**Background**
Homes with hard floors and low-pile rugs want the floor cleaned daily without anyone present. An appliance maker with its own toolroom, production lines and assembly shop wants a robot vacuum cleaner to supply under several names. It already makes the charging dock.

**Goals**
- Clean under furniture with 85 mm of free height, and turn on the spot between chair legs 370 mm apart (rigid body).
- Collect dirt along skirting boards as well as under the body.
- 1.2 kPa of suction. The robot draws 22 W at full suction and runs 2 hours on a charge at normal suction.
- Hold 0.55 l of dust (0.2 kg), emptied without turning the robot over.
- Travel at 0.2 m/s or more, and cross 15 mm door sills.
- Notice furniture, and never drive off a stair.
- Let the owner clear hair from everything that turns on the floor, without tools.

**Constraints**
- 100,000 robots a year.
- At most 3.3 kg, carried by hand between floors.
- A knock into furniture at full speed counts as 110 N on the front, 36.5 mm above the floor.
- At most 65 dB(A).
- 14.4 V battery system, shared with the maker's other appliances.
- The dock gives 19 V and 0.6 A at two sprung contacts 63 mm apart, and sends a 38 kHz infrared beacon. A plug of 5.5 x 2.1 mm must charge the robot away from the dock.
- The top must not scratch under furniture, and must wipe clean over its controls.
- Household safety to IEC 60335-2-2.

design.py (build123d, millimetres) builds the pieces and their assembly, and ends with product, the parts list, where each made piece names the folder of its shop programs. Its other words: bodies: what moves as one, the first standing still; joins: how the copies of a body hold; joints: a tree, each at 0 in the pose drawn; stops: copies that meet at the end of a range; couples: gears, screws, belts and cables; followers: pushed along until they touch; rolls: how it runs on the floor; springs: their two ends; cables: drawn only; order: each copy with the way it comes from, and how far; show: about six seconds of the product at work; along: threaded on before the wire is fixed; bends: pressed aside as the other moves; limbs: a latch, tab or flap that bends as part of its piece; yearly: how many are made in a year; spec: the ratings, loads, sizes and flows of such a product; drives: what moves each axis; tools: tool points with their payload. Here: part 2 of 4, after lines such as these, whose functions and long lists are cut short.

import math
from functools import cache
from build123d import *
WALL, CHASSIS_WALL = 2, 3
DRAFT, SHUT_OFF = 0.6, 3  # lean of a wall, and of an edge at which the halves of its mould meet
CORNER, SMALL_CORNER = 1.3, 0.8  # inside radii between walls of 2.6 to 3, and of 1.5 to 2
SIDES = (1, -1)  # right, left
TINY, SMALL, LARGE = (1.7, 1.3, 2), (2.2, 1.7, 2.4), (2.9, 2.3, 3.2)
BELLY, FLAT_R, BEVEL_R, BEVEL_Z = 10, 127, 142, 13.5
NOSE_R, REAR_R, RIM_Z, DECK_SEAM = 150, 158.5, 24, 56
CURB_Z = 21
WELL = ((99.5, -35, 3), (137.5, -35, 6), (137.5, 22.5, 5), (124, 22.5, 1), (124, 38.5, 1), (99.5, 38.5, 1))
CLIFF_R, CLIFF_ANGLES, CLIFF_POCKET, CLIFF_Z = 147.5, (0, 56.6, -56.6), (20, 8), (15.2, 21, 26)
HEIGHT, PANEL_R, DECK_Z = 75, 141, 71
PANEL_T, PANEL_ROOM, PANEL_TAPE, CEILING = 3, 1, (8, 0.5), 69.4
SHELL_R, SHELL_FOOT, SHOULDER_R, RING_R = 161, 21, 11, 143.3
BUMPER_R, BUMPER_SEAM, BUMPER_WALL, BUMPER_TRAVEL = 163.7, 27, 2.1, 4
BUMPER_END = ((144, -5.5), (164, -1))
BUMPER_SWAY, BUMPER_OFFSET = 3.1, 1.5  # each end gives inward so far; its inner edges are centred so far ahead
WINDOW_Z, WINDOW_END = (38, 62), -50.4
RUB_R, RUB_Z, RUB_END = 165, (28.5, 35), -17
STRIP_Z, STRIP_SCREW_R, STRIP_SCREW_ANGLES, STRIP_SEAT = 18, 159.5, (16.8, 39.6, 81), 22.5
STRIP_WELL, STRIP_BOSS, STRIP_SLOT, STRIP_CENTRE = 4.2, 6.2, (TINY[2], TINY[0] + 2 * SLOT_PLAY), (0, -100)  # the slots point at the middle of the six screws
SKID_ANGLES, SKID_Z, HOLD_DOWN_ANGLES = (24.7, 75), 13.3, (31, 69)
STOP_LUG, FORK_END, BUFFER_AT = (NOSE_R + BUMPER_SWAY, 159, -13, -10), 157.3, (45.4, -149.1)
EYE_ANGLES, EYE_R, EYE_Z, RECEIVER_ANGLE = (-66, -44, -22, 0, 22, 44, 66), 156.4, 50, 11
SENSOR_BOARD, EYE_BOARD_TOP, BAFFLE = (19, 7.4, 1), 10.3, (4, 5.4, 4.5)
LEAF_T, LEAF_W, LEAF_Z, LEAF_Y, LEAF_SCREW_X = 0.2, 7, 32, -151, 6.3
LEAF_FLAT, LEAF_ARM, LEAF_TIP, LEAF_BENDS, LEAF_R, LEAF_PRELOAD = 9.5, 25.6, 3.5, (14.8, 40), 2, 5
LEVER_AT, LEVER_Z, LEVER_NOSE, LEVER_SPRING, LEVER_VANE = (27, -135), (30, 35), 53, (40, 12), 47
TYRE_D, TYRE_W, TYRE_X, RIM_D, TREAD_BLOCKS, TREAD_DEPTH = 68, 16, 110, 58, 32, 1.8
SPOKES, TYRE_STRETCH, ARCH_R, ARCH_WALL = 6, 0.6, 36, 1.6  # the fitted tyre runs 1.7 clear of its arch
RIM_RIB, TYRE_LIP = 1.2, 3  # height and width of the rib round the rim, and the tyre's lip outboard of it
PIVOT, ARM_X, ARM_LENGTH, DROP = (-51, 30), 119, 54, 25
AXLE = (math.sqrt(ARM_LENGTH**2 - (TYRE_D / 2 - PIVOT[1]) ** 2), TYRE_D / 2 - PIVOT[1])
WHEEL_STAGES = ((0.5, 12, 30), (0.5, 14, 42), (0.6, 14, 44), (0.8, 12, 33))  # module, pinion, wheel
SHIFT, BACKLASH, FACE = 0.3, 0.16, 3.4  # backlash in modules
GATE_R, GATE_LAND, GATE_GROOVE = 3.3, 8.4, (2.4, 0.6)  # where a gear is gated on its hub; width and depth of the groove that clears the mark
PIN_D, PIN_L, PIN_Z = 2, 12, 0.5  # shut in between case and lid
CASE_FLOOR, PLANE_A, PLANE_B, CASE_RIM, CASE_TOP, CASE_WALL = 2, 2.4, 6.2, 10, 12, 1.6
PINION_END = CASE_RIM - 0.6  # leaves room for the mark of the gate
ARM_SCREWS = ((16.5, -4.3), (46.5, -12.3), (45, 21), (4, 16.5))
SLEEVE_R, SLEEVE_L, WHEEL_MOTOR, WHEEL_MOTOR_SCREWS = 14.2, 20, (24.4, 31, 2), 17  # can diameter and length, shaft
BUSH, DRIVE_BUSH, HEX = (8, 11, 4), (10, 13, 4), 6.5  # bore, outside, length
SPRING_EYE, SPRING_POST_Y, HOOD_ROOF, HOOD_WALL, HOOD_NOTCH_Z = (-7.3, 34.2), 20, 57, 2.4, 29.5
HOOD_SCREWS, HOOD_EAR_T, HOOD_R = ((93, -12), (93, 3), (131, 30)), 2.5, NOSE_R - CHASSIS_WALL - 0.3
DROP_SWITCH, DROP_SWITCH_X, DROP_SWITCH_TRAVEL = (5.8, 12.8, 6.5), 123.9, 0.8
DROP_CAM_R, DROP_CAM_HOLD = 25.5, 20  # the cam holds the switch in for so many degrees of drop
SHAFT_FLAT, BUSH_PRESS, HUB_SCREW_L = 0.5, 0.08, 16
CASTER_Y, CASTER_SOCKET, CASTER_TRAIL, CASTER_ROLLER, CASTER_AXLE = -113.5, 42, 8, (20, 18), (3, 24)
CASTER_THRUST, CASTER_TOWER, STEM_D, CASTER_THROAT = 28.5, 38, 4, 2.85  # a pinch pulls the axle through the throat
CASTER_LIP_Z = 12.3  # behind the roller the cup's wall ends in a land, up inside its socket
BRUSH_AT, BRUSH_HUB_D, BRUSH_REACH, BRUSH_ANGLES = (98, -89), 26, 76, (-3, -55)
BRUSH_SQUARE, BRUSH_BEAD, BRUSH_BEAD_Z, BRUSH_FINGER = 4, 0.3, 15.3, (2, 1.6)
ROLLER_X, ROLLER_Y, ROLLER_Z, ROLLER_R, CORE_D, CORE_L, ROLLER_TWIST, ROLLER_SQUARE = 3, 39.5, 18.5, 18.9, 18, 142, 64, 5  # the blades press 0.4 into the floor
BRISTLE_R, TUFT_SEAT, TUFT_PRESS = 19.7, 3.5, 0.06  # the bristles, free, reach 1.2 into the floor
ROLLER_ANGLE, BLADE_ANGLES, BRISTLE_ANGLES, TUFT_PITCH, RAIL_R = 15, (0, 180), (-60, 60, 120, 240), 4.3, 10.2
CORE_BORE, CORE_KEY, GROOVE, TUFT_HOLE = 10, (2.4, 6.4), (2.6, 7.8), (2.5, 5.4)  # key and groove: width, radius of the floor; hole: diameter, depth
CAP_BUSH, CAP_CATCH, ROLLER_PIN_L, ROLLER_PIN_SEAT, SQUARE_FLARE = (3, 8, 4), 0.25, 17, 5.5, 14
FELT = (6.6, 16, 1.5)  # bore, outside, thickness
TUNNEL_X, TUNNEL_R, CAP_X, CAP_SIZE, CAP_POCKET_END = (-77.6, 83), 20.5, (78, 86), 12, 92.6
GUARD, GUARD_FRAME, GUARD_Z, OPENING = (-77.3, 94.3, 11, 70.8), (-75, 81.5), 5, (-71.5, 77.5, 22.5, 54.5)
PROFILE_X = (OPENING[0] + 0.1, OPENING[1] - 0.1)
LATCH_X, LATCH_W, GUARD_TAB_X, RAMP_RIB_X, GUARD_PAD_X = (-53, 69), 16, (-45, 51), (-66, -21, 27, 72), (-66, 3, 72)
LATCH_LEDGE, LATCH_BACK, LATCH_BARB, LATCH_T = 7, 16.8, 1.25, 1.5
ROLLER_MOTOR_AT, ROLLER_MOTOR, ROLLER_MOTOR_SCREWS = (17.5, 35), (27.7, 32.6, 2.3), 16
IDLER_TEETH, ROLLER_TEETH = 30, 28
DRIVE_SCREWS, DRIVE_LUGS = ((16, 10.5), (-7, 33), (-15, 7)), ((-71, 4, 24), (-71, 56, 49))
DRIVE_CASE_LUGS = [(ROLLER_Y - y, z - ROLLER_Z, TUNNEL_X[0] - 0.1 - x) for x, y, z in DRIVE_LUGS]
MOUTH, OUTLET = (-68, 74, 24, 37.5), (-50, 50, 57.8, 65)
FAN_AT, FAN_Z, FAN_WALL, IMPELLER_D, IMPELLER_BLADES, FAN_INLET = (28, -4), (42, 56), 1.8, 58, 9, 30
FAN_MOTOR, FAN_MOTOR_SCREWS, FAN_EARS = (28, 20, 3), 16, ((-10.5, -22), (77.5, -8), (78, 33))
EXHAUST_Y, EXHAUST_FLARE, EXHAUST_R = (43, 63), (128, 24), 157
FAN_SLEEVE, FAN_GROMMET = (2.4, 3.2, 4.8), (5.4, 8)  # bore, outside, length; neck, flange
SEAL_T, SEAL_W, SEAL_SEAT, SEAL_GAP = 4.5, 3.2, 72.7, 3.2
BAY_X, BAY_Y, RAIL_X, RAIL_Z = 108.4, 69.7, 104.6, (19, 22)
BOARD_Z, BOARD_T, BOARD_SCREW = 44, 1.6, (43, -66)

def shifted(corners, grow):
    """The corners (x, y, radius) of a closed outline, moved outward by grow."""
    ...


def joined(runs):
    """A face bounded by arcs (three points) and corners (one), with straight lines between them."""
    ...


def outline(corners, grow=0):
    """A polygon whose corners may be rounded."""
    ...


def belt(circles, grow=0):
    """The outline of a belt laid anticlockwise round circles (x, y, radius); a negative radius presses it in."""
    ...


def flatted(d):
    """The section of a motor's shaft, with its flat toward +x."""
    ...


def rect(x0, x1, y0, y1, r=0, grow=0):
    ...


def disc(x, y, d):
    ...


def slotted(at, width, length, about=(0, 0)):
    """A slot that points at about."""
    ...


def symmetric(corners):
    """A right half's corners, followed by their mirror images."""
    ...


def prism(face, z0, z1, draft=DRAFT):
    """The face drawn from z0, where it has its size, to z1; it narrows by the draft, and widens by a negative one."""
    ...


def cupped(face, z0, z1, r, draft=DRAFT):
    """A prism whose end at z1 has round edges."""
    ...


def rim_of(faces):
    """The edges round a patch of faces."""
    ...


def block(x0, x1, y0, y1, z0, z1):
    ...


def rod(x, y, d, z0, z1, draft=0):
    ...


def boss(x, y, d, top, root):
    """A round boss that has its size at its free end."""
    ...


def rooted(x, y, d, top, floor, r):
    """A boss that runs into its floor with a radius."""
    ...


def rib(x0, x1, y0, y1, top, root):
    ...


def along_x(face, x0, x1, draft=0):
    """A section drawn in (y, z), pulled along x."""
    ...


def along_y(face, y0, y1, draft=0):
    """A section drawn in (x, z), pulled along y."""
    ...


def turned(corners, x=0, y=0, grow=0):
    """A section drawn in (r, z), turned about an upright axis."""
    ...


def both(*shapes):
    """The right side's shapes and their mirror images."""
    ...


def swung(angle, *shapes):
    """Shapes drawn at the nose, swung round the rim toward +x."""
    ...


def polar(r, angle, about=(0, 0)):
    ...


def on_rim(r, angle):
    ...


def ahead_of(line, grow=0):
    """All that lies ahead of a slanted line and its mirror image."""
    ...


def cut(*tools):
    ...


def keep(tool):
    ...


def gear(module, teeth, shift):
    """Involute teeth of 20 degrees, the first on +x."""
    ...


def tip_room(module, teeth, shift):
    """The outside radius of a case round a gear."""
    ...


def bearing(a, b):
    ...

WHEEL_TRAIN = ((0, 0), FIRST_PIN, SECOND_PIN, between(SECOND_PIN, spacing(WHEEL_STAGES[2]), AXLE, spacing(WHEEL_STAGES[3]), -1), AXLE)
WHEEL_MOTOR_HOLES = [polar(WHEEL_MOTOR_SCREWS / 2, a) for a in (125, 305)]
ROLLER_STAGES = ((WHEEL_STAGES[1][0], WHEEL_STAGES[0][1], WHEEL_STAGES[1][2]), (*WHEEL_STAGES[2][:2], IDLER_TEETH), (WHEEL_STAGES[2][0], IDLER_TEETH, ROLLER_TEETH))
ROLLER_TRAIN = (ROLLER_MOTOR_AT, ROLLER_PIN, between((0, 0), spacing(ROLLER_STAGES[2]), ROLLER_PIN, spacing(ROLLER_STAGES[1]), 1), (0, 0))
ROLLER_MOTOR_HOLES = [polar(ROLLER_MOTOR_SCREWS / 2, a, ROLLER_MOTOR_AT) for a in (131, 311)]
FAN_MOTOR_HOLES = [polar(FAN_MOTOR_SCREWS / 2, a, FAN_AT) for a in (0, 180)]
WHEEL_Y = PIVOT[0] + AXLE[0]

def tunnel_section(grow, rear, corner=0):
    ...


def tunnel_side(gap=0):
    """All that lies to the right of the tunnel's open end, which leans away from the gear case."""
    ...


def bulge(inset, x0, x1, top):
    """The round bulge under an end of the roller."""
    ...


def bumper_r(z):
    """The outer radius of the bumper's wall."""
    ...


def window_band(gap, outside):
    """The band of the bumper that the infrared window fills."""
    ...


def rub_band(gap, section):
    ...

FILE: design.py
@cache
def make_bumper():
    low, groove, w = WINDOW_Z[0], BUMPER_R - 0.9, SENSOR_BOARD[0] / 2
    flange = DECK_Z + 0.2
    with BuildPart() as bumper:
        add(turned([(BUMPER_R, BUMPER_SEAM), (bumper_r(low), low), (bumper_r(72.4), 72.4, SHOULDER_R), (RING_R, HEIGHT - 0.4), (RING_R, flange),
                    (bumper_r(flange) - BUMPER_WALL, flange, SHOULDER_R - 3), (bumper_r(low) - BUMPER_WALL, low), (BUMPER_R - BUMPER_WALL, BUMPER_SEAM)]))
        keep(prism(ahead_of(BUMPER_END), BUMPER_SEAM, 80))
        cut(rod(0, -BUMPER_OFFSET, 2 * (RING_R + BUMPER_SWAY), flange - 1, 80, -1))

        # Stepped ribs behind the window carry it and the obstacle sensors
        step = outline([(w - 1.3, -162.5), (w - 1.3, -EYE_R - 0.1), (w + 0.3, -EYE_R - 0.1), (w + 0.3, -EYE_R + 1.4), (w + 1.4, -EYE_R + 1.4), (w + 1.4, -162.5)])
        room = turned([(0, 20), (BUMPER_R - 1.5, 20), (bumper_r(low) - 1.2, low), (bumper_r(flange) - 1, flange + 0.7, SHOULDER_R - 1.5), (0, flange + 0.7)])
        pair = both(prism(step, low - 1.5, flange + 1, -0.55) & room)
        add([s for angle in EYE_ANGLES for s in swung(angle, *pair)])
        pillar = outline(symmetric([(1.9, -163), (1.9, -STRIP_SCREW_R + 1.9, 1.8)]))
        add(both(*(s for a in STRIP_SCREW_ANGLES for s in swung(a, prism(pillar, BUMPER_SEAM, flange + 1, -0.55) & room))))
        add(both(prism(rect(BUFFER_AT[0] - 0.8, BUFFER_AT[0] + 0.8, BUFFER_AT[1] - 5, BUFFER_AT[1]), BUMPER_SEAM, flange + 1, -0.55) & room))  # end the travel on the chassis
        cut(window_band(0, 3), rub_band(0, [(groove, RUB_Z[0]), (168, RUB_Z[0] - 1), (168, RUB_Z[1] + 1), (groove, RUB_Z[1])]),
            *both(*(rod(*on_rim(STRIP_SCREW_R, a), TINY[1], 20, 35) for a in STRIP_SCREW_ANGLES)))
    return bumper.part


def make_window():
    with BuildPart() as window:
        add(window_band(0.1, 0))
    return window.part


def make_rub_strip():
    (low, high), groove = RUB_Z, BUMPER_R - 0.9
    with BuildPart() as strip:
        add(rub_band(0.1, [(groove, low), (RUB_R - 0.4, low), (RUB_R, low + 0.4), (RUB_R, high - 0.4), (RUB_R - 0.4, high), (groove, high)]))
    return strip.part

@cache
def make_lower_strip():
    """Its notch holds the nose on the front cliff sensor's box; its ends sway, with their lugs in the chassis's forks."""
    top, inner = BUMPER_SEAM, BUMPER_R - BUMPER_WALL
    outer = [(BUMPER_R, top), (BUMPER_R - 0.02, top - 1.5), (BUMPER_R - 0.6, 21.2, 4), (158.6, STRIP_Z, 4)]
    w, (x0, x1, y0, y1) = CLIFF_POCKET[0] / 2 + 2, STOP_LUG
    sole = outline([(-160, SKID_Z + 3.4), (-153, SKID_Z), (-150, SKID_Z), (-150, top), (-160, top)])  # rides up a 15 mm sill
    skid = prism(rect(-8, 8, -158, -151.6), STRIP_Z + 1, SKID_Z - 1, 5) & along_x(sole, -9, 9)
    with BuildPart() as strip:
        add(turned([*outer, (145, STRIP_Z), (145, STRIP_Z + WALL), (158, STRIP_Z + WALL, CORNER), (inner - 0.3, 22.5, CORNER), (inner, top)]))
        solid = turned([*shifted([*outer, (145, STRIP_Z), (145, top)], -1)[2:5], (146, top), (BUMPER_R - 1, top)])
        add([*both(*(boss(*on_rim(STRIP_SCREW_R, a), STRIP_BOSS, top, STRIP_Z) & solid for a in STRIP_SCREW_ANGLES), rib(x0 + 0.05, x1, y0 + 0.05, y1 - 0.05, RIM_Z + 4, STRIP_Z + 1)),
             *both(*(s for a in SKID_ANGLES for s in swung(a, skid)))])
        keep(prism(ahead_of(BUMPER_END), top + 2, 0))
        cut(rod(0, -BUMPER_OFFSET, 2 * NOSE_R, STRIP_Z + WALL, 0, -1), rod(0, -BUMPER_OFFSET, 2 * NOSE_R, STRIP_Z, 30),
            *both(prism(outline([(146, -22), (149.5, -15), (152, -7), (157, -1.5), (157, 5), (146, 5)]), 10, STRIP_Z + 4, 0)),
            prism(rect(-w, w, -158, -140, 1.5), 10, 25, 0), *both(*swung(CLIFF_ANGLES[1], prism(rect(-w - 4, w + 1.2, -157, -140, 1.5), 10, 25, 0))))
        cut(*both(*(s for a in SKID_ANGLES for s in swung(a, prism(rect(-6.4, 6.4, -156.4, -153.2, 0.8), STRIP_Z + 2.5, SKID_Z + 3, 4))),
                  *(boss(*on_rim(STRIP_SCREW_R, a), STRIP_WELL, STRIP_SEAT, 10) for a in STRIP_SCREW_ANGLES),
                  *(prism(slotted(on_rim(STRIP_SCREW_R, a), *STRIP_SLOT, STRIP_CENTRE), top, 10, -DRAFT) for a in STRIP_SCREW_ANGLES)))
    return strip.part


def leaf_line():
    """The back of the right half of the leaf spring: its root, knee and tip."""
    knee = polar(LEAF_ARM, LEAF_BENDS[0], (LEAF_FLAT, 0))
    return (LEAF_FLAT, 0), knee, polar(LEAF_TIP, LEAF_BENDS[0] - LEAF_BENDS[1], knee)


def make_leaf_spring():
    """Drawn flat on z = 0 with its arms bent up."""
    (root, knee, tip), (first, second) = leaf_line(), LEAF_BENDS
    over = lambda point, angle, bend: polar(LEAF_T / math.cos(math.radians(bend / 2)), 90 + angle, point)
    section = [(*root, LEAF_R + LEAF_T), (*knee, LEAF_R), tip, over(tip, first - second, 0), (*over(knee, first - second / 2, second), LEAF_R + LEAF_T), (*over(root, first / 2, first), LEAF_R)]
    with BuildPart() as leaf:
        add(along_y(outline(symmetric(section)), -LEAF_W / 2, LEAF_W / 2))
        cut(*both(rod(LEAF_SCREW_X, 0, SMALL[2], -1, 1)))
    return leaf.part


@cache
def make_bump_lever():
    """Its nose feels the bumper, and its vane breaks a light barrier."""
    (x, y), (low, high), tip = LEVER_AT, LEVER_Z, 1.8
    nose = -math.sqrt((bumper_r(high) - BUMPER_WALL - tip) ** 2 - LEVER_NOSE**2) - tip
    with BuildPart() as lever:
        add([rod(x, y, 8.2, low, BOARD_Z - 0.3, DRAFT),
             prism(outline([(x, y + 1.2), (x, y - 1.2), (LEVER_NOSE - tip, y - 1.2, 1), (LEVER_NOSE - tip, nose, tip - 0.05), (LEVER_NOSE + tip, nose, tip - 0.05), (LEVER_NOSE + tip, y + 1.2, 2)]), low, high),
             prism(rect(LEVER_VANE - 0.75, LEVER_VANE + 0.75, y - 1, y + 4.3), low, high + 5.5), block(LEVER_SPRING[0] - 1.2, LEVER_SPRING[0] + 1.2, y, y + 3.4, low + 1.3, high - 1.3)])
        cut(rod(x, y, 4.7, low, BOARD_Z, DRAFT))
    return lever.part


def make_left_bump_lever():
    with BuildPart() as lever:
        add(mirror(make_bump_lever(), Plane.YZ, mode=Mode.PRIVATE))
    return lever.part


# Wheel modules

def arm_outline(grow=0):
    (_, _, second, third, axle), screws = WHEEL_TRAIN, [(*at, 3.2) for at in ARM_SCREWS]
    room = [tip_room(module, teeth, -SHIFT) for module, _, teeth in WHEEL_STAGES]
    return belt([(0, 0, 12.8), (17.5, -16, -8.5), (*third, room[2]), screws[1], (*axle, room[3]), screws[2], (*second, room[1]), screws[3]], grow)


def drop_cam():
    """It holds the drop switch in until the wheel hangs further than a sill, or the torque that climbs it, asks."""
    end = 90 + DROP_CAM_HOLD
    return joined([[Vector(5, 14)], [Vector(*polar(DROP_CAM_R, a)) for a in (83, 90, end)], [Vector(*polar(DROP_CAM_R - 1.6, end + 9))], [Vector(-7, 9)]])


def gate_groove(at, face, way):
    """The mark of a gear's gate runs in it; the hub bears on the ring inside."""
    (w, depth), r = GATE_GROOVE, GATE_R
    return turned([(r - w / 2, face), (r - w / 2 + 0.2, face + way * depth), (r + w / 2 - 0.2, face + way * depth), (r + w / 2, face)], *at)


@cache
def make_arm_case():
    """The inner half of the gear arm; its sleeve holds the motor and is the arm's pivot."""
    with BuildPart() as case:
        add([prism(arm_outline(), CASE_FLOOR, CASE_RIM), prism(arm_outline(), CASE_FLOOR, 0, 0), rod(0, 0, 2 * SLEEVE_R, 0, CASE_FLOOR), rod(0, 0, 2 * SLEEVE_R, 0, -SLEEVE_L, DRAFT),
             rooted(*AXLE, BUSH[1] + 3.6, -BUSH[2], 0, SMALL_CORNER)])
        add([prism(drop_cam(), CASE_FLOOR, 0, 0), prism((drop_cam() - disc(0, 0, 2 * DROP_CAM_R - 6.4)).face(), CASE_FLOOR, 7.5)])
        cut(cupped(arm_outline(-CASE_WALL), CASE_RIM, CASE_FLOOR, SMALL_CORNER), cupped(disc(0, 0, WHEEL_MOTOR[0] + 0.62), -SLEEVE_L, 0, SMALL_CORNER))
        cut(*(rod(*at, 5.1, CASE_FLOOR, CASE_FLOOR + 1) for at in WHEEL_MOTOR_HOLES), gate_groove(WHEEL_TRAIN[2], CASE_FLOOR, -1))
        add([boss(*at, 4.8, CASE_RIM, 1) for at in ARM_SCREWS])
        cut(rod(0, 0, 6.6, -1, 3), *(rod(*at, 2.7, -1, 3) for at in WHEEL_MOTOR_HOLES), *(rod(*at, PIN_D + 0.02, PIN_Z, 3) for at in WHEEL_TRAIN[1:4]),
            rod(*AXLE, BUSH[1] - BUSH_PRESS, -BUSH[2], 0), rod(*AXLE, BUSH[0] + 0.6, -1, 3), *(rod(*at, SMALL[1], 3, CASE_RIM) for at in ARM_SCREWS))
    return case.part


def pin_seats(places):
    """Blind holes in a lid, for the ends of the gears' pins."""
    end = PIN_Z + PIN_L + 0.1
    add([rod(*at, 4.4, CASE_TOP - 1, end + 0.8) for at in places])
    cut(*(turned([(0, CASE_RIM), (PIN_D / 2 + 0.35, CASE_RIM), (PIN_D / 2 + 0.01, CASE_RIM + 0.4), (PIN_D / 2 + 0.01, end), (0, end)], *at) for at in places))


def lever_outline():
    return belt([(-2, 8, 6.5), (*SPRING_EYE, 3.4)])


@cache
def make_arm_lid():
    """The outer half of the gear arm, with the lever on which the spring pulls."""
    top = CASE_RIM + 1 + BUSH[2]
    with BuildPart() as lid:
        add([prism(arm_outline(), CASE_RIM, CASE_TOP, 0), prism(lever_outline(), CASE_RIM, CASE_TOP, 0), boss(*AXLE, BUSH[1] + 3.6, top, CASE_RIM + 1)])
        pin_seats(WHEEL_TRAIN[1:4])
        cut(rod(*AXLE, BUSH[1] - BUSH_PRESS, CASE_RIM, top - 1), rod(*AXLE, BUSH[0] + 0.6, 0, 20), rod(*SPRING_EYE, 2.4, 0, 20),
            *(rod(*at, SMALL[2], 0, 20) for at in ARM_SCREWS), *(gate_groove(at, CASE_RIM, 1) for at in WHEEL_TRAIN[1::2]))
    return lid.part


def make_left_arm_case():
    with BuildPart() as case:
        add(mirror(make_arm_case(), Plane.XZ, mode=Mode.PRIVATE))
    return case.part


def make_left_arm_lid():
    with BuildPart() as lid:
        add(mirror(make_arm_lid(), Plane.XZ, mode=Mode.PRIVATE))
    return lid.part


def pinion(shaft):
    """The shaft's flat drives it, and its hub shuts it in between motor and lid."""
    module, teeth, _ = WHEEL_STAGES[0]
    with BuildPart() as part:
        extrude(gear(module, teeth, SHIFT).moved(Pos(0, 0, CASE_FLOOR + 0.1)), FACE + 0.3, dir=(0, 0, 1))
        add(rod(0, 0, 4.9, PLANE_A + FACE - 1, PINION_END, DRAFT))
        cut(prism(flatted(shaft - 0.06), 0, CASE_TOP, 0))
    return part.part


def make_wheel_pinion():
    return pinion(WHEEL_MOTOR[2])


def make_roller_pinion():
    return pinion(ROLLER_MOTOR[2])


def cluster(stage):
    """The wheel of one stage and the pinion of the next, between two thrust collars."""
    (module, _, teeth), (next_module, next_teeth, _) = WHEEL_STAGES[stage : stage + 2]
    with BuildPart() as part:
        extrude(gear(module, teeth, -SHIFT).moved(Pos(0, 0, PLANE_A)), FACE, dir=(0, 0, 1))
        extrude(gear(next_module, next_teeth, SHIFT).moved(Pos(0, 0, PLANE_A + FACE)), PLANE_B - PLANE_A, dir=(0, 0, 1))
        add([rod(0, 0, 4.4, CASE_FLOOR + 0.1, CASE_RIM - 0.1), rod(0, 0, GATE_LAND, CASE_FLOOR + 0.1, PLANE_A)])
        cut(rod(0, 0, PIN_D + 0.12, 0, CASE_TOP))
    return part.part


def make_first_gear():
    return cluster(0)


def make_second_gear():
    return cluster(1)


def make_third_gear():
    return cluster(2)


def hexagon(across):
    return outline([polar(across / math.sqrt(3), 60 * k) for k in range(6)])


HUB_IN, HUB_OUT = TYRE_X - TYRE_W / 2 - ARM_X, TYRE_X + TYRE_W / 2 - ARM_X
HUB_FACE, HUB_SEAT = HUB_IN + 0.7, HUB_IN + 0.7 + WALL
RIB_IN, RIB_OUT = HUB_OUT - TYRE_LIP - RIM_RIB, HUB_OUT - TYRE_LIP


def make_axle_gear():
    """The last wheel of the train, in one with the axle, whose hexagon drives the hub; the hub's screw runs on through the inner journal."""
    module, _, teeth = WHEEL_STAGES[3]
    with BuildPart() as part:
        extrude(gear(module, teeth, -SHIFT).moved(Pos(0, 0, PLANE_A)), FACE, dir=(0, 0, 1))
        add([rod(0, 0, BUSH[0] - 0.04, PLANE_A, -BUSH[2] - 0.2, 0.55), rod(0, 0, BUSH[0] - 0.04, CASE_RIM - 1, CASE_RIM + 1 + BUSH[2], 0.55),
             rod(0, 0, 11, CASE_FLOOR + 0.1, PLANE_A + 1), boss(0, 0, 8.4, CASE_RIM - 0.1, PLANE_A + 1), prism(hexagon(HEX), -BUSH[2] - 0.2, HUB_SEAT)])
        cut(rod(0, 0, 4.4, CASE_RIM + 6, PLANE_A, DRAFT), rod(0, 0, LARGE[1], HUB_SEAT, HUB_FACE + HUB_SCREW_L + 0.8))
    return part.part


def rim_keys(grow):
    """Ribs along the rim, which drive the tyre."""
    return [prism(rect(RIM_D / 2 - 1, RIM_D / 2 + 1, -1.2, 1.2, 0, grow), RIB_IN, HUB_FACE + 2 - grow).moved(Rot(0, 0, 360 * k / SPOKES)) for k in range(SPOKES)]


def make_hub():
    with BuildPart() as hub:
        add([rod(0, 0, RIM_D, RIB_IN, HUB_FACE, DRAFT), rod(0, 0, RIM_D + 2 * RIM_RIB, RIB_OUT, RIB_IN, 2), rod(0, 0, RIM_D, RIB_OUT, HUB_OUT, DRAFT), *rim_keys(0)])
        cut(cupped(disc(0, 0, RIM_D - 5), HUB_OUT, HUB_SEAT, CORNER, 1))
        add([rooted(0, 0, 10.6, -BUSH[2] - 0.3, HUB_SEAT, SMALL_CORNER), *(rib(4.6, RIM_D / 2 - 1, -0.6, 0.6, -8, HUB_FACE + 1).moved(Rot(0, 0, 360 * (k + 0.5) / SPOKES)) for k in range(SPOKES))])
        cut(prism(hexagon(HEX + 0.08), -BUSH[2] - 0.2, HUB_SEAT), rod(0, 0, LARGE[2], HUB_IN, 0))
    return hub.part


def make_tyre():
    """Two staggered rows of blocks; it is stretched over the rim, whose rib lies in its groove and holds it both ways."""
    r, root, pitch, middle = TYRE_D / 2, TYRE_D / 2 - TREAD_DEPTH, 360 / TREAD_BLOCKS, (HUB_IN + HUB_OUT) / 2
    tread = joined([run for k in range(TREAD_BLOCKS) for run in ([Vector(*polar(r, (k + f) * pitch)) for f in (-0.27, 0, 0.27)], [Vector(*polar(root, (k + f) * pitch)) for f in (0.36, 0.5, 0.64)])])
    with BuildPart() as tyre:
        add([prism(tread, middle, HUB_OUT, 0), prism(tread, middle, HUB_IN, 0).moved(Rot(0, 0, pitch / 2))])
        cut(rod(0, 0, RIM_D - TYRE_STRETCH, RIB_IN, HUB_IN, DRAFT), rod(0, 0, RIM_D + 3.2, RIB_IN, RIB_OUT), rod(0, 0, RIM_D - TYRE_STRETCH, RIB_OUT, HUB_OUT, -DRAFT), *rim_keys(0.03))
    return tyre.part


def arm_box(grow):
    """The plan of a wheel housing's box over the gear arm."""
    (outer, step, _), nose, lid = WELL[2], PIVOT[0] - SLEEVE_R, ARM_X + CASE_TOP
    return outline([(ARM_X - 0.4, nose - 0.6), (124, nose - 0.6), (lid + 0.45, nose + 0.8), (lid + 0.45, -51.5), (lid + 2.5, -50.5), (lid + 2.5, -42.5), (outer, -41),
                    (outer, step, 2), (ARM_X - 0.4, step)], grow)


def arm_notch(grow=0):
    """It clears the seat of a side cover's screw."""
    return prism(rect(123, 150, -80, -25, 0, grow), HOOD_NOTCH_Z + grow, 0, -SHUT_OFF)


def saddle_end(grow, foot=CURB_Z):
    """All that lies outboard of the open end of the sleeve's saddle."""
    return prism(rect(WELL[0][0] - grow, 130, -80, 0), foot, 60, SHUT_OFF)


def hood(grow):
    """The room inside a wheel housing, or with grow its outside: an arch over the tyre, a box over the gear arm, a saddle over its sleeve."""
    (inner, front, _), rear, foot, nose = WELL[0], WHEEL_Y + ARCH_R + 0.4, CURB_Z - (not grow), PIVOT[0] - SLEEVE_R
    arch = belt([(front + 1, 0, 1), (rear - 1, 0, 1), (WHEEL_Y, TYRE_D / 2, ARCH_R)], grow * ARCH_WALL / HOOD_WALL)
    box = prism(arm_box(grow), foot, HOOD_ROOF + grow) if grow else cupped(arm_box(0), foot, HOOD_ROOF, CORNER)
    seat = belt([(nose + 0.6, 0, 1), (PIVOT[0] + SLEEVE_R - 0.6, 0, 1), (*PIVOT, SLEEVE_R + 0.12)], grow)
    vault = (along_x(arch, 90, 130) & prism(rect(inner, ARM_X + 0.6, -60, 60, 0, grow), foot, 80)).solid()
    vault = vault.fillet(SMALL_CORNER + grow / 2, [edge for edge in vault.edges() if edge.bounding_box().size.X < 2 and edge.center().Z > foot + 0.1])
    return vault.fuse(box, along_x(seat, ARM_X + 1, 90, DRAFT) & saddle_end(grow or 9, foot))


def lever_slot():
    """Front and rear end of the slot in the housing's roof; the lever meets the rear one when the wheel has dropped."""
    reach = lambda angle: (lever_outline().moved(Rot(0, 0, angle)) & rect(-40, 40, HOOD_ROOF - PIVOT[1], HOOD_ROOF + HOOD_WALL - PIVOT[1])).bounding_box()
    return PIVOT[0] + reach(0).min.X - 0.6, PIVOT[0] + reach(-DROP).max.X


DROP_SWITCH_Y = PIVOT[0]
DROP_SWITCH_Z = HOOD_ROOF + HOOD_WALL
SPRING_X, SPRING_Z = ARM_X + CASE_RIM + 1, PIVOT[1] + SPRING_EYE[1]


def at_switch_ends(shape):
    """A shape drawn at the rear end of the drop switch, and its twin at the front end."""
    return [shape.moved(Pos(DROP_SWITCH_X, DROP_SWITCH_Y, DROP_SWITCH_Z) * Rot(0, 0, a) * Pos(0, DROP_SWITCH[1] / 2 + 0.05)) for a in (0, 180)]


@cache
def make_wheel_housing():
    w, l, h = DROP_SWITCH
    hook = along_x(outline([(0.07, -1), (1.3, -1), (1.2, h + 1.4), (0.2, h + 1.4), (-0.5, h + 0.4), (-0.5, h + 0.05), (0, h + 0.05)]), -3, 3) & prism(rect(-2, 2, -3, 3), 0, 10, SHUT_OFF)
    rails = [block(x - 0.5, x + 0.5, DROP_SWITCH_Y - l / 2, DROP_SWITCH_Y + l / 2, HOOD_ROOF + 1, DROP_SWITCH_Z + 1.6) for x in (DROP_SWITCH_X + s * (w / 2 + 0.55) for s in SIDES)]
    stop_y, stop_z = PIVOT[0] + ARM_SCREWS[2][0], PIVOT[1] + ARM_SCREWS[2][1] + 3.2
    with BuildPart() as housing:
        add(hood(HOOD_WALL))
        add([prism(belt([(x, y, 4), (x + 5.5, y, 3.9) if x < TYRE_X else (x, y - 6.5, 3.9)]), CURB_Z, CURB_Z + HOOD_EAR_T, 0) for x, y in HOOD_SCREWS])
        add([*rails, *at_switch_ends(hook), boss(SPRING_X, SPRING_POST_Y, 3.8, CEILING - 0.4, HOOD_ROOF + 1)])
        cut(hood(0))
        add(block(ARM_X + 3, WELL[1][0] + 0.5, stop_y - 0.8, stop_y + 0.8, stop_z, HOOD_ROOF + 1))  # carries the robot on the gear arm
        keep(rod(0, 0, 2 * HOOD_R, CURB_Z - 1, 80, DRAFT))
        cut(arm_notch(), block(SPRING_X - 1.3, SPRING_X + 1.2, *lever_slot(), HOOD_ROOF - 1, 70), *at_switch_ends(block(-2, 2, -1.6, 0.06, -HOOD_WALL - 1, 0)),
            rod(DROP_SWITCH_X, DROP_SWITCH_Y, 3, HOOD_ROOF - 1, 70), *(rod(x, y, LARGE[2], 0, 30) for x, y in HOOD_SCREWS))
    return housing.part


def make_left_wheel_housing():
    with BuildPart() as housing:
        add(mirror(make_wheel_housing(), Plane.YZ, mode=Mode.PRIVATE))
    return housing.part


# Caster, drawn about its stem with the roller trailing

def make_caster_cup():
    (d, w), (axle, length), r = CASTER_ROLLER, CASTER_AXLE, CASTER_SOCKET / 2 - 0.7
    cheeks = lambda grow: rect(-w / 2 - 0.4, w / 2 + 0.4, CASTER_TRAIL - d / 2 - 1.2, 30, 1, grow)
    fork = lambda grow, roof: cupped(cheeks(grow), 5, roof, SMALL_CORNER + grow) & cupped(disc(0, 0, 2 * (r - 1.7 + grow)), 5, roof, SMALL_CORNER + grow)
    dome = lambda inset: turned([(0, 5.5 + inset), (r - 4.5 - inset * 0.6, 5.5 + inset, 10 - inset), (r - inset, 14 + inset / 6), (r - inset + 0.05, 17 + inset), (0, 17 + inset)])
    slot = outline([(CASTER_TRAIL + s * y, z) for s, side in ((1, 1), (-1, -1)) for y, z in ((1.7, 5), (1.7, 7), (CASTER_THROAT / 2, 9), (CASTER_THROAT / 2, d / 2))[::side]])
    with BuildPart() as cup:
        add(dome(0))
        hollow = (dome(1.8) - fork(1.5, d + 3)).solid()
        walls = [face for face in hollow.faces() if fork(1.6, d + 3).solid().is_inside(face.position_at(0.5, 0.5))]
        cut(hollow.fillet(SMALL_CORNER, [edge for edge in rim_of(walls) if edge.center().Z < 18]))
        add([fork(1.5, d + 3) & dome(0.9).fuse(rod(0, 0, 2 * r + 1, 17, 30)), boss(0, 0, 8.6, CASTER_THRUST, d + 0.5),
             *both(prism(disc(8, CASTER_TRAIL, 14), 13.5, 6.8, 3) - dome(1.2), prism(disc(8, CASTER_TRAIL, 12.4), 5, 13.5) & dome(0.6))])
        cut(fork(0, d + 1.2), prism(cheeks(0), 5, CASTER_LIP_Z), rod(0, 0, STEM_D - 0.08, d, CASTER_THRUST),
            along_x(disc(CASTER_TRAIL, d / 2, axle), -length / 2 - 0.1, length / 2 + 0.1), along_x(slot, -length / 2 - 0.1, length / 2 + 0.1))
    return cup.part


def make_caster_roller():
    (d, w), bore = CASTER_ROLLER, CASTER_AXLE[0] + 0.15
    with BuildPart() as roller:
        with BuildSketch(Plane.XZ):
            with BuildLine():
                ThreePointArc((d / 2 - 2, -w / 2), (d / 2, 0), (d / 2 - 2, w / 2))
                Polyline((d / 2 - 2, w / 2), (d / 2 - 3.2, w / 2), (d / 2 - 3.4, 1), (3.4, 1), (3.2, w / 2), (bore / 2 + 0.09, w / 2), (bore / 2, 0),
                         (bore / 2 + 0.09, -w / 2), (3.2, -w / 2), (3.4, -1), (d / 2 - 3.4, -1), (d / 2 - 3.2, -w / 2), (d / 2 - 2, -w / 2))
            make_face()
        revolve(axis=Axis.Z)
    return roller.part


STEM_L = 16.5
STEM_PROFILE = [(0, 0), (STEM_D / 2 - 0.4, 0), (STEM_D / 2, 0.7), (STEM_D / 2, STEM_L), (3.5, STEM_L), (3.5, STEM_L + 1.1), (3.1, STEM_L + 1.5), (0, STEM_L + 1.5)]


def make_caster_stem():
    """Headed from wire, and knurled where it is pressed into the cup."""
    with BuildPart() as stem:
        with BuildSketch(Plane.XZ):
            Polygon(*STEM_PROFILE, align=None)
        revolve(axis=Axis.Z)
    return stem.part


# Side brushes, drawn about their axis above the floor

BRUSH_WAIST, BRUSH_FLOOR, BRUSH_SLOPE = 12.1, 9.5, 30
ARM_ROOT, ARM_END, ARM_W, ARM_T, TUFT_ROOT, TUFT_T = 9, 22.5, 6.5, 3.8, 15.5, 1.6
TUFT_KNEE = BRUSH_HUB_D / 2 + (BRUSH_WAIST - TUFT_T / 2 - 0.1) / math.tan(math.radians(BRUSH_SLOPE))


def arm_z(r):
    """The middle of a side brush's arm and of its tuft."""
    return BRUSH_WAIST - (r - BRUSH_HUB_D / 2) * math.tan(math.radians(BRUSH_SLOPE))


def three(shape):
    return [shape.moved(Rot(0, 0, 120 * k)) for k in range(3)]


def brush_beads(grow, half):
    """A bead on each of the hub's two fingers, which locks in a groove of the shaft."""
    return [along_x(disc(s * (BRUSH_SQUARE / 2 + 0.8 - BRUSH_BEAD), BRUSH_BEAD_Z, 1.6 + 2 * grow), -half, half) for s in SIDES]


def arm_slot(end):
    """Its sides lean where they pass the hub's wall."""
    top, low = BRUSH_WAIST + ARM_T / 2, BRUSH_WAIST - ARM_T / 2
    plan = lambda grow: rect(ARM_ROOT, end, -ARM_W / 2, ARM_W / 2, 0, grow)
    return prism(plan(-ARM_T * math.tan(math.radians(SHUT_OFF))), top, low, -SHUT_OFF).fuse(prism(plan(0), low, 0, -DRAFT))


def hub_cup():
    r = BRUSH_HUB_D / 2
    return turned([(0, BRUSH_FLOOR), (5, BRUSH_FLOOR), (r - 2.4, 10.7, 2), (r - 1.7, 18), (0, 18)])


@cache
def make_brush_hub():
    """Two cheeks take the square shaft's torque, and two spring fingers between them hold the hub on."""
    r, half, (w, t) = BRUSH_HUB_D / 2, BRUSH_SQUARE / 2, BRUSH_FINGER
    with BuildPart() as hub:
        add(turned([(0, 7.5), (5, 7.5), (r - 0.6, 9, 3), (r, BRUSH_WAIST), (r - 0.1, 17), (0, 17)]))
        cut(hub_cup(), *three(arm_slot(r + 1)), turned([(3.8, 7), (4.8, 7), (4.7, 7.9), (3.9, 7.9)]))
        add([s.moved(Rot(0, 0, a)) for a in (0, 180) for s in (prism(rect(half, half + 2.2, -2.8, 2.8), BRUSH_FLOOR - 0.5, 17), prism(rect(-w / 2, w / 2, half, half + t), BRUSH_FLOOR - 0.5, 17))])
        add(brush_beads(0, w / 2 - 0.15))
    return hub.part


@cache
def make_tuft():
    """Nylon filaments, fused at the root and lying along the floor."""
    strands = 9
    side = [(TUFT_ROOT, arm_z(TUFT_ROOT) - TUFT_T / 2), (TUFT_KNEE, 0.1, 30), (BRUSH_REACH, 0.1), (BRUSH_REACH, 1.4), (TUFT_KNEE, 0.1 + TUFT_T, 30), (TUFT_ROOT, arm_z(TUFT_ROOT) + TUFT_T / 2)]
    tips = [(k - (strands - 1) / 2) / (strands - 1) * 2 for k in range(strands)]
    comb = [(10, -2.05), (ARM_END + 1, -2.05)]
    for k, f in enumerate(tips):
        comb += [(BRUSH_REACH - 0.5 - k % 2, 6.5 * f - 0.55), (BRUSH_REACH - 0.5 - k % 2, 6.5 * f + 0.55), *([(40, 3.3 * (f + 1 / (strands - 1)))] if k < strands - 1 else [])]
    with BuildPart() as tuft:
        add(along_y(outline(side), -8, 8))
        keep(prism(outline([*comb, (ARM_END + 1, 2.05), (10, 2.05)]), -1, 20, 0))
    return tuft.part


@cache
def make_brush_arms():
    """Three rubber arms, moulded over the tufts' roots and through the hub's slots to a ring in its cup; they fold up on a sill."""
    r = BRUSH_HUB_D / 2
    side = [(ARM_ROOT - 1, BRUSH_WAIST), (r, BRUSH_WAIST), (ARM_END, arm_z(ARM_END))]
    band = along_y(outline([*((x, z - ARM_T / 2) for x, z in side), *((x, z + ARM_T / 2) for x, z in reversed(side))]), -ARM_W, ARM_W)
    with BuildPart() as arms:
        add([hub_cup() & turned([(6.2, 8), (r, 8), (r, BRUSH_WAIST + ARM_T / 2), (6.4, BRUSH_WAIST + ARM_T / 2)]), *three(band & arm_slot(30))])
        cut(*three(make_tuft()))
    return arms.part


# Roller, drawn about its own middle with its axis along z

HALF_V = CORE_L / 2 - 1
TUFT_COUNT = int((CORE_L / 2 - 5) / TUFT_PITCH)


def chevron(width, x0, x1):
    """A V-shaped band along a blade's root, drawn along x."""
    y = RAIL_R * math.sin(math.radians(ROLLER_TWIST / 2))
    line = [(y * (2 * abs(z) / HALF_V - 1), z) for z in (-CORE_L / 2, 0, CORE_L / 2)]
    face = outline([*((y + width / 2, z * 1.02) for y, z in line), *((y - width / 2, z * 1.02) for y, z in reversed(line))])
    return along_x(face, x0, x1, DRAFT) & rod(0, 0, 2 * RAIL_R, -CORE_L / 2, CORE_L / 2)


def blade_groove():
    return chevron(GROOVE[0], RAIL_R + 1, 0) - rod(0, 0, 2 * GROOVE[1], -CORE_L, CORE_L)


def tuft_places():
    """The tufts, in pairs to both sides of the guard's bar: each place lies on the roller's axis, with z along its tuft."""
    return [Pos(0, 0, s * k * TUFT_PITCH) * Rot(0, 0, angle + ROLLER_TWIST * (k * TUFT_PITCH / HALF_V - 0.5)) * Rot(0, 90, 0)
            for angle in BRISTLE_ANGLES for k in range(1, TUFT_COUNT + 1) for s in SIDES]


@cache
def moulded_core():
    """A tube with a grooved rail for each blade, and a keyway in each end."""
    with BuildPart() as core:
        Cylinder(CORE_D / 2, CORE_L, rotation=(0, 0, 90))
        add([chevron(GROOVE[0] + 2.6, 0, RAIL_R + 1).moved(Rot(0, 0, a)) for a in BLADE_ANGLES])
        cut(*(blade_groove().moved(Rot(0, 0, a)) for a in BLADE_ANGLES))
        cut(*(tool for s in SIDES for tool in (rod(0, 0, CORE_BORE, s * CORE_L / 2, s, 0.55), prism(rect(0, CORE_KEY[1], -CORE_KEY[0] / 2, CORE_KEY[0] / 2), s * CORE_L / 2, s * (CORE_L / 2 - 7)))))
    return core.part


def make_roller_core():
    """Its wall is drilled through for the tufts after moulding."""
    (d, depth), r = TUFT_HOLE, CORE_D / 2
    hole = rod(0, 0, d, r - depth, r + 0.5)
    with BuildPart() as core:
        add(moulded_core())
        cut(*(hole.moved(place) for place in tuft_places()))
    return core.part


def roller_end(features, hollows):
    """A keyed plug for the core; its flange stands on z = 0, and its skirt shuts the blades' feet in their grooves."""
    with BuildPart() as end:
        add([rod(0, 0, 2 * RAIL_R + 2.6, 2, -2, DRAFT)])
        cut(rod(0, 0, 2 * RAIL_R + 0.1, 0, -2, -DRAFT))
        add([rod(0, 0, CORE_BORE - 0.05, 0, -9, 0.55), prism(rect(0, CORE_KEY[1], -CORE_KEY[0] / 2, CORE_KEY[0] / 2, 0, -0.05), 0, -6.5), *features])
        cut(*hollows)
    return end.part


def square(size, r=0.7):
    return rect(-size / 2, size / 2, -size / 2, size / 2, r)


def make_roller_drive_end():
    """Its square is crowned, so that the roller tilts out of the gear's flared socket."""
    crown = ROLLER_SQUARE - 2 * 6.7 * math.tan(math.radians(DRAFT))
    return roller_end([prism(square(ROLLER_SQUARE), 1, 7.7), prism(square(crown, 0.63), 7.7, 9.3, SQUARE_FLARE)], [rod(0, 0, 6.4, -9, 0, DRAFT), rod(0, 0, 2, -1, 7.5)])


def make_roller_axle_end():
    return roller_end([rod(0, 0, 6.4, 1, 3.7)], [rod(0, 0, 6.4, -9, -ROLLER_PIN_SEAT, DRAFT), rod(0, 0, CAP_BUSH[0] - 0.08, -6, 4)])


CATCH_Z = (CAP_BUSH[2] + 0.6, CAP_BUSH[2] + 1.6)
PIN_GROOVE = [CAP_X[0] - (ROLLER_X + CORE_L / 2 - ROLLER_PIN_SEAT) + z for z in (CATCH_Z[0] - 0.24, CATCH_Z[1] + 0.24)]
PIN_NECK = CAP_BUSH[0] - 2 * CAP_CATCH - 0.1
PIN_BLANK = [(0, 0), (CAP_BUSH[0] / 2 - 0.3, 0), (CAP_BUSH[0] / 2, 0.5), (CAP_BUSH[0] / 2, ROLLER_PIN_L - 0.9), (CAP_BUSH[0] / 2 - 0.5, ROLLER_PIN_L), (0, ROLLER_PIN_L)]


def make_roller_pin():
    """Knurled where it is pressed into the roller's end, and grooved for the cap."""
    with BuildPart() as pin:
        with BuildSketch(Plane.XZ):
            Polygon(*PIN_BLANK, align=None)
        revolve(axis=Axis.Z)
        cut(rod(0, 0, 5, *PIN_GROOVE) - rod(0, 0, PIN_NECK, *PIN_GROOVE))
    return pin.part


def make_roller_cap():
    """Behind its bush, two spring fingers lie in the pin's groove without touching it; a pull of 8 N takes it off."""
    length, inner, (low, high) = CAP_X[1] - CAP_X[0], CAP_BUSH[0] / 2 - CAP_CATCH, CATCH_Z
    finger = along_y(outline([(inner + 0.25, low), (inner + 0.8, low), (inner + 0.8, high), (inner + 0.4, high), (inner, high - 0.4), (inner, low + 0.25)]), -4, 1.2)
    with BuildPart() as cap:
        add(prism(rect(-CAP_SIZE / 2, CAP_SIZE / 2, -CAP_SIZE / 2, CAP_SIZE / 2, 1.5), 0, length))
        cut(rod(0, 0, CAP_BUSH[1] - BUSH_PRESS, 0, CAP_BUSH[2]), rod(0, 0, CAP_BUSH[1] - 0.8, CAP_BUSH[2], length, -DRAFT))
        add([finger, finger.moved(Rot(0, 0, 180))])
    return cap.part


def twisted(section):
    """A section carried along half of the roller in a shallow helix, and mirrored into a V."""
    length = CORE_L / 2 - 2.2
    half = Solid.extrude_linear_with_rotation(section, (0, 0, 0), (0, 0, length), ROLLER_TWIST * length / HALF_V)
    return [half, half.mirror(Plane.XY)]


def make_roller_blade():
    """Its foot fills the core's groove from end to end."""
    section = outline([(RAIL_R - 0.5, -0.8), (ROLLER_R, -0.45), (ROLLER_R, 0.45), (RAIL_R - 0.5, 0.8)])
    with BuildPart() as blade:
        add(twisted(section.moved(Rot(0, 0, -ROLLER_TWIST / 2))))
        cut(turned([(RAIL_R + 0.8, -3), (RAIL_R + 0.8, 3), (25, 4), (25, -4)]))  # clears the guard's bar
        add(blade_groove())
    return blade.part

def make_roller_tuft():
    """The tufting machine folds it round a staple, whose ends bite into the wall of its hole, and trims it to BRISTLE_R."""
    d, r, tip = TUFT_HOLE[0] + TUFT_PRESS, CORE_D / 2, ROLLER_R - 0.2  # at the length to which the floor bends it
    with BuildPart() as tuft:
        add(turned([(0, r - TUFT_SEAT), (d / 2, r - TUFT_SEAT), (d / 2, r), (TUFT_PITCH / 2 - 0.15, r + 1.8), (TUFT_PITCH / 2 - 0.05, tip), (0, tip)]))
    return tuft.part


def make_felt_washer():
    """It keeps hair out of a bearing."""
    with BuildPart() as washer:
        with BuildSketch():
            Circle(FELT[1] / 2)
            Circle(FELT[0] / 2, mode=Mode.SUBTRACT)
        extrude(amount=FELT[2])
    return washer.part


def make_guard():
    (x0, x1, y0, y1), (left, right), top = GUARD, GUARD_FRAME, BELLY + WALL
    nose, back, t = LATCH_LEDGE + 0.3, LATCH_BACK, LATCH_T  # the back of each latch bears on the chassis, so that the guard can't slide off its barbs
    spring = [(back, top - 1), (back - 0.2, 25, 4.4), (nose + 0.2, 25, 4.4), (nose, 19.6), (LATCH_LEDGE - LATCH_BARB, 16.1), (LATCH_LEDGE - LATCH_BARB, 15.6), (nose - 0.05, 15.6), (nose, 10.5),
              (nose + t, 10.5), (nose + t + 0.2, 25 - t, 2.9), (back - t - 0.2, 25 - t, 2.9), (back - t, top - 1)]
    stop = [(0.25, 7.6), (6, 7.6), (5.8, 23.5), (5.3, 23.5), (0.33, 14.5)]  # its slope drives the cap home
    with BuildPart() as guard:
        add([block(x0, x1, y0, y1, BELLY, top), bulge(1, right - 2, x1, top - 0.5),
             along_x(outline([(18, BELLY + 1), (18, BELLY), (19.2, BELLY, SMALL_CORNER), (20.8, GUARD_Z, 1), (60.5, GUARD_Z, 3), (y1, BELLY), (y1, BELLY + 1)]), left, right) & prism(rect(left, right, 0, 80), BELLY + 1, 0, 6)])
        cut(along_x(outline([(20.1, top + 1), (22.4, GUARD_Z + 1.8), (60, GUARD_Z + 1.8, 2), (y1 - 1.6, BELLY + 1.3), (y1 - 1.6, top + 1)]), left, right) & prism(rect(left + 1.7, right - 1.7, 0, 80), top + 1, 0, 3),
            bulge(2.8, right - 3, x1 - 1.8, top + 1.8), *(block(x - LATCH_W / 2 - 0.5, x + LATCH_W / 2 + 0.5, 0, back - t, 0, 20) for x in LATCH_X))
        cut(block(OPENING[0], ROLLER_X - 1, *OPENING[2:], 0, GUARD_Z + 3), block(ROLLER_X + 1, OPENING[1], *OPENING[2:], 0, GUARD_Z + 3), block(OPENING[0], OPENING[1], 55.6, 59.6, 0, GUARD_Z + 0.6),
            along_x(outline([(OPENING[3], GUARD_Z + 0.5), (RAMP_TIP, GUARD_Z + 1.9), (OPENING[3], GUARD_Z + 1.9)]), *OPENING[:2]))

        # Pads on the opening's front edge, spring latches with their thumb nibs, tabs at the rear, ribs under the ramp, and the rest and stop of the roller's cap
        add([prism(rect(x - 4.5, x + 4.5, 21.6, 23.8, 0.8), GUARD_Z + 0.7, GUARD_Z - 0.5, 10) for x in GUARD_PAD_X])
        add([along_x(outline(spring), x - LATCH_W / 2, x + LATCH_W / 2) & prism(rect(x - LATCH_W / 2, x + LATCH_W / 2, 0, 30), BELLY, 30, SHUT_OFF) for x in LATCH_X])
        add([prism(rect(x - 3, x + 3, nose + 0.1, nose + t - 0.1), BELLY + 1, BELLY - 0.3) for x in LATCH_X])
        add([*(along_x(outline([(65.6, 9), (69.8, 10.5), (69.8, top), (66.9, top), (66.9, 14.2), (69.4, 14.2), (69.4, 15.6), (68.6, 16.2), (65.7, 16.2)]), x - 4, x + 4) & prism(rect(x - 4, x + 4, 60, 75), 8, 20) for x in GUARD_TAB_X),
             *(along_x(outline([(58.2, GUARD_Z + 1), (60, GUARD_Z + 1), (66.9, 9.6), (66.7, ramp_z(66.7)), (58.2, ramp_z(58.2))]), x - 2, x + 2) & prism(rect(x - 0.9, x + 0.9, 50, 75), GUARD_Z, 30) for x in RAMP_RIB_X),
             rib(CAP_X[1] - 3.4, CAP_X[1] - 2, ROLLER_Y - 5, ROLLER_Y + 5, ROLLER_Z - CAP_SIZE / 2, 7.6),
             along_y(outline([(CAP_X[1] + x, z) for x, z in stop]), ROLLER_Y - 2, ROLLER_Y + 2) & rib(CAP_X[1], CAP_POCKET_END, ROLLER_Y - 0.6, ROLLER_Y + 0.6, 24, 7)])
    return guard.part


RAMP_TIP, RAMP_FOOT, RAMP_TOP = 56, (57.6, GUARD_Z + 1.8), (67.2, 22)


def ramp_z(y):
    """The underside of the ramp that leads the dirt up to the bin."""
    return RAMP_FOOT[1] + (y - RAMP_FOOT[0]) * (RAMP_TOP[1] - RAMP_FOOT[1]) / (RAMP_TOP[0] - RAMP_FOOT[0])


RAMP_SECTION = [RAMP_FOOT, RAMP_TOP, (RAMP_TOP[0], MOUTH[2]), (RAMP_TOP[0] - 0.5, MOUTH[2]), (RAMP_TIP, RAMP_FOOT[1] + 0.5), (RAMP_TIP, RAMP_FOOT[1])]
SCRAPER_SECTION = [(55.7, GUARD_Z + 0.6), (55.7, GUARD_Z - 0.8), (53.5, 0.2), (54.3, -0.2), (57.4, GUARD_Z - 1), (59.5, GUARD_Z - 1), (59.5, GUARD_Z + 0.6)]


def profile(section):
    with BuildPart() as strip:
        with BuildSketch(Plane.YZ.offset(PROFILE_X[0])):
            Polygon(*section, align=None)
        extrude(amount=PROFILE_X[1] - PROFILE_X[0], dir=(1, 0, 0))
    return strip.part


def make_ramp():
    return profile(RAMP_SECTION)


def make_scraper():
    return profile(SCRAPER_SECTION)


# Roller drive

def drive_outline(grow=0):
    screws = [(*at, 3.2) for at in DRIVE_SCREWS]
    return belt([(0, 0, tip_room(ROLLER_STAGES[2][0], ROLLER_TEETH, SHIFT)), (*ROLLER_MOTOR_AT, 14.5), screws[1], screws[2]], grow)


def make_drive_case():
    """Its plate closes the leaning end of the roller tunnel with a wedge-shaped lip, and two lugs hold it on the chassis."""
    lugs = DRIVE_CASE_LUGS
    foot = BELLY + CHASSIS_WALL + 0.2 - ROLLER_Z
    plate = [(-27.7, foot), (lugs[0][0] + 4.5, foot, 1), (lugs[0][0] + 4.5, lugs[0][1] + 4, 1), (22, 26), (lugs[1][0] - 4.5, lugs[1][1] + 4, 1), (-27.7, 22, 1)]
    arch = (tunnel_section(WALL, 80) - tunnel_section(0, 90)) & rect(0, BAY_Y - 3.5, ROLLER_Z - 2, 60)
    lip = along_x(arch.face(), TUNNEL_X[0] - 1, TUNNEL_X[0] + 3) - tunnel_side(0.1)
    with BuildPart() as case:
        add([prism(drive_outline(0.2), 0, CASE_RIM), prism(outline(plate), 0, CASE_FLOOR, 0), *(prism(rect(u - 4, u + 4, v, v + HOOD_EAR_T), w - 3.6, 1, -0.5) for u, v, w in lugs)])
        add(lip.moved(on_drive().inverse()))
        cut(cupped(drive_outline(0.08 - CASE_WALL), CASE_RIM, CASE_FLOOR, SMALL_CORNER))
        add([rooted(0, 0, DRIVE_BUSH[1] + 3.4, PLANE_B - 0.4, CASE_FLOOR, SMALL_CORNER), *(boss(*at, 4.8, CASE_RIM, 1) for at in DRIVE_SCREWS)])
        cut(rod(*ROLLER_MOTOR_AT, 10.2, -1, 3), *(rod(*at, 2.7, -1, 3) for at in ROLLER_MOTOR_HOLES), *(rod(*at, PIN_D + 0.02, PIN_Z, 3) for at in ROLLER_TRAIN[1:3]),
            rod(0, 0, DRIVE_BUSH[1] - BUSH_PRESS, PLANE_B - 0.4 - DRIVE_BUSH[2], CASE_RIM), rod(0, 0, DRIVE_BUSH[0] + 0.6, -1, 3), *(rod(*at, SMALL[1], 3, CASE_RIM) for at in DRIVE_SCREWS),
            *(along_y(disc(u, w, LARGE[2]), v - 1, v + 4) for u, v, w in lugs), gate_groove(ROLLER_TRAIN[1], CASE_FLOOR, -1))
    return case.part


def make_drive_lid():
    top = CASE_RIM + 1 + BUSH[2]
    with BuildPart() as lid:
        add([prism(drive_outline(0.1), CASE_RIM, CASE_TOP, 0), boss(0, 0, BUSH[1] + 3.6, top, CASE_RIM + 1)])
        pin_seats(ROLLER_TRAIN[1:3])
        cut(rod(0, 0, BUSH[1] - BUSH_PRESS, CASE_RIM, top - 1), rod(0, 0, BUSH[0] + 0.6, 0, 20), *(rod(*at, SMALL[2], 0, 20) for at in DRIVE_SCREWS),
            gate_groove(ROLLER_TRAIN[2], CASE_RIM, 1))
    return lid.part


def make_idler_gear():
    with BuildPart() as part:
        extrude(gear(ROLLER_STAGES[1][0], IDLER_TEETH, -SHIFT).moved(Pos(0, 0, PLANE_B)), FACE, dir=(0, 0, 1))
        add([rod(0, 0, 4.1, CASE_FLOOR + 0.1, CASE_RIM - 0.1), rod(0, 0, GATE_LAND, PLANE_B + FACE, CASE_RIM - 0.1)])
        cut(rod(0, 0, PIN_D + 0.12, 0, CASE_TOP))
    return part.part


def make_roller_gear():
    """Its shaft ends in the square socket that drives the roller."""
    mouth = TUNNEL_X[0] - 0.1 - (ROLLER_X - CORE_L / 2 - 4)
    with BuildPart() as part:
        extrude(gear(ROLLER_STAGES[2][0], ROLLER_TEETH, SHIFT).moved(Pos(0, 0, PLANE_B)), FACE, dir=(0, 0, 1))
        add([rod(0, 0, DRIVE_BUSH[0] - 0.07, PLANE_B, mouth, 0.55), rod(0, 0, 12, PLANE_B - 0.3, CASE_RIM - 0.1), rod(0, 0, BUSH[0] - 0.04, CASE_RIM - 1, CASE_RIM + 1 + BUSH[2], 0.55)])
        cut(prism(square(ROLLER_SQUARE + 0.15), mouth, mouth + 6), prism(square(ROLLER_SQUARE + 1.25, 1.3), mouth, mouth + 2.6, SQUARE_FLARE), rod(0, 0, 4.4, CASE_RIM + 6, mouth + 7.5, DRAFT))
    return part.part


# Fan and ducts

def scroll(grow=0):
    """The volute, and the channel from its tongue, which widens toward the grille."""
    (x, y), (near, far) = FAN_AT, EXHAUST_Y
    return outline([(x - 34.5, y + 32, 32), (x - 34.5, y - 38, 35), (x + 43, y - 38, 41), (x + 43, near, 5), (EXHAUST_FLARE[0], near, 20), (170, near - EXHAUST_FLARE[1]), (170, far), (x + 24, far, 24), (x + 24, y + 19, 1.2), (x + 13, y + 32, 16)], grow)


TONGUE = 0.8  # locates the pieces for welding


def make_fan_housing():
    low, high = FAN_Z
    with BuildPart() as housing:
        add([cupped(scroll(FAN_WALL), high, low, SMALL_CORNER + FAN_WALL), *(prism(belt([(x, y, 4.6), (*polar(4.5, bearing((x, y), FAN_AT), (x, y)), 4.7)]), high - FAN_WALL, high, 0) for x, y in FAN_EARS)])
        cut(cupped(scroll(), high, low + FAN_WALL, SMALL_CORNER), rod(*FAN_AT, 8.2, 0, high), *(rod(x, y, 2.7, 0, high) for x, y in FAN_MOTOR_HOLES), *(rod(x, y, FAN_GROMMET[0], 0, 60) for x, y in FAN_EARS))
        add(prism(scroll(FAN_WALL / 2) - scroll(), high, high + TONGUE, 0) & rod(0, 0, 2 * EXHAUST_R - 6, 0, 80))
        keep(rod(0, 0, 2 * EXHAUST_R, high, 0, SHUT_OFF).fuse(rod(0, 0, 2 * EXHAUST_R - 2, high, 80)))
    return housing.part


def duct_plan(grow=0):
    left, right = OUTLET[:2]
    return belt([(*FAN_AT, FAN_INLET / 2 + 4), (right - 4, 58, 4), (right - 4, 90, 4), (left + 4, 90, 4), (left + 6, 62, 6)], grow)


def make_fan_lid():
    """It covers the volute and is the floor of the intake duct."""
    low, high = FAN_Z[1], FAN_Z[1] + FAN_WALL
    with BuildPart() as lid:
        add([prism(scroll(FAN_WALL), low, high, 0), prism(duct_plan(FAN_WALL + 1), low, high, 0), block(OUTLET[0] - 4, OUTLET[1] + 4, BAY_Y - 4, BAY_Y, low, high)])
        add(prism(duct_plan(FAN_WALL + 1) - duct_plan(FAN_WALL + 0.1), high, high + TONGUE, 0) & block(-200, 200, -200, BAY_Y - 2.4, 0, 80))
        cut(block(FAN_AT[0] - 3, FAN_AT[0] + 3, -40, 0, high, 80))  # clears the mark of the duct's gate
        cut(prism(scroll(FAN_WALL / 2 + 0.1) - scroll(-0.1), low, low + TONGUE, 0) & rod(0, 0, 2 * EXHAUST_R - 5.5, 0, 80))
        keep(rod(0, 0, 2 * EXHAUST_R, 0, 80) & block(-200, 200, -200, BAY_Y - 0.2, 0, 80))
        cut(turned([(0, low - 1), (FAN_INLET / 2, low - 1), (FAN_INLET / 2, low + 1), (FAN_INLET / 2 + 1.6, high + 0.8), (0, high + 0.8)], *FAN_AT))
    return lid.part


def make_duct():
    left, right, low, high = OUTLET
    with BuildPart() as duct:
        add([cupped(duct_plan(FAN_WALL), low, high + FAN_WALL, SMALL_CORNER + FAN_WALL, SHUT_OFF), prism(rect(left - 4, right + 4, BAY_Y - 2.1, BAY_Y + 5), low, high + 3.4)])
        cut(cupped(duct_plan(), low, high, SMALL_CORNER, SHUT_OFF), prism(rect(-100, 100, BAY_Y - 0.2, 120), low, 80, -0.5))
    return duct.part


IMPELLER_Z = FAN_Z[0] + FAN_WALL + 2.7


def make_impeller():
    """Backward-curved blades; the lid is their shroud."""
    r, high = IMPELLER_D / 2, FAN_Z[1] - 0.7 - IMPELLER_Z
    line = [polar(13, 0), polar(21, -27), polar(r - 0.7, -47)]
    side = lambda s: [Vector(*polar(s * 0.55, a, at)) for at, a in zip(line, (30, 10, 0))]
    blade = prism(joined([side(1), side(-1)[::-1]]), high, 1, -DRAFT)
    with BuildPart() as impeller:
        add(turned([(0, 0), (r, 0), (r, 1.4), (5, 1.6), (3.4, 3, 3), (3, 6.5), (0, 6.5)]))
        add([blade.moved(Rot(0, 0, 360 * k / IMPELLER_BLADES)) for k in range(IMPELLER_BLADES)])
        cut(prism(flatted(FAN_MOTOR[2] - 0.06), 0, 10, 0))
    return impeller.part


def seal(window):
    w, h = window[1] - window[0], window[3] - window[2]
    with BuildPart() as gasket:
        with BuildSketch():
            RectangleRounded(w + 2 * SEAL_W, h + 2 * SEAL_W, 3)
            RectangleRounded(w, h, 1.5, mode=Mode.SUBTRACT)
        extrude(amount=SEAL_T)
    return gasket.part


def make_mouth_seal():
    return seal(MOUTH)


def make_outlet_seal():
    return seal(OUTLET)
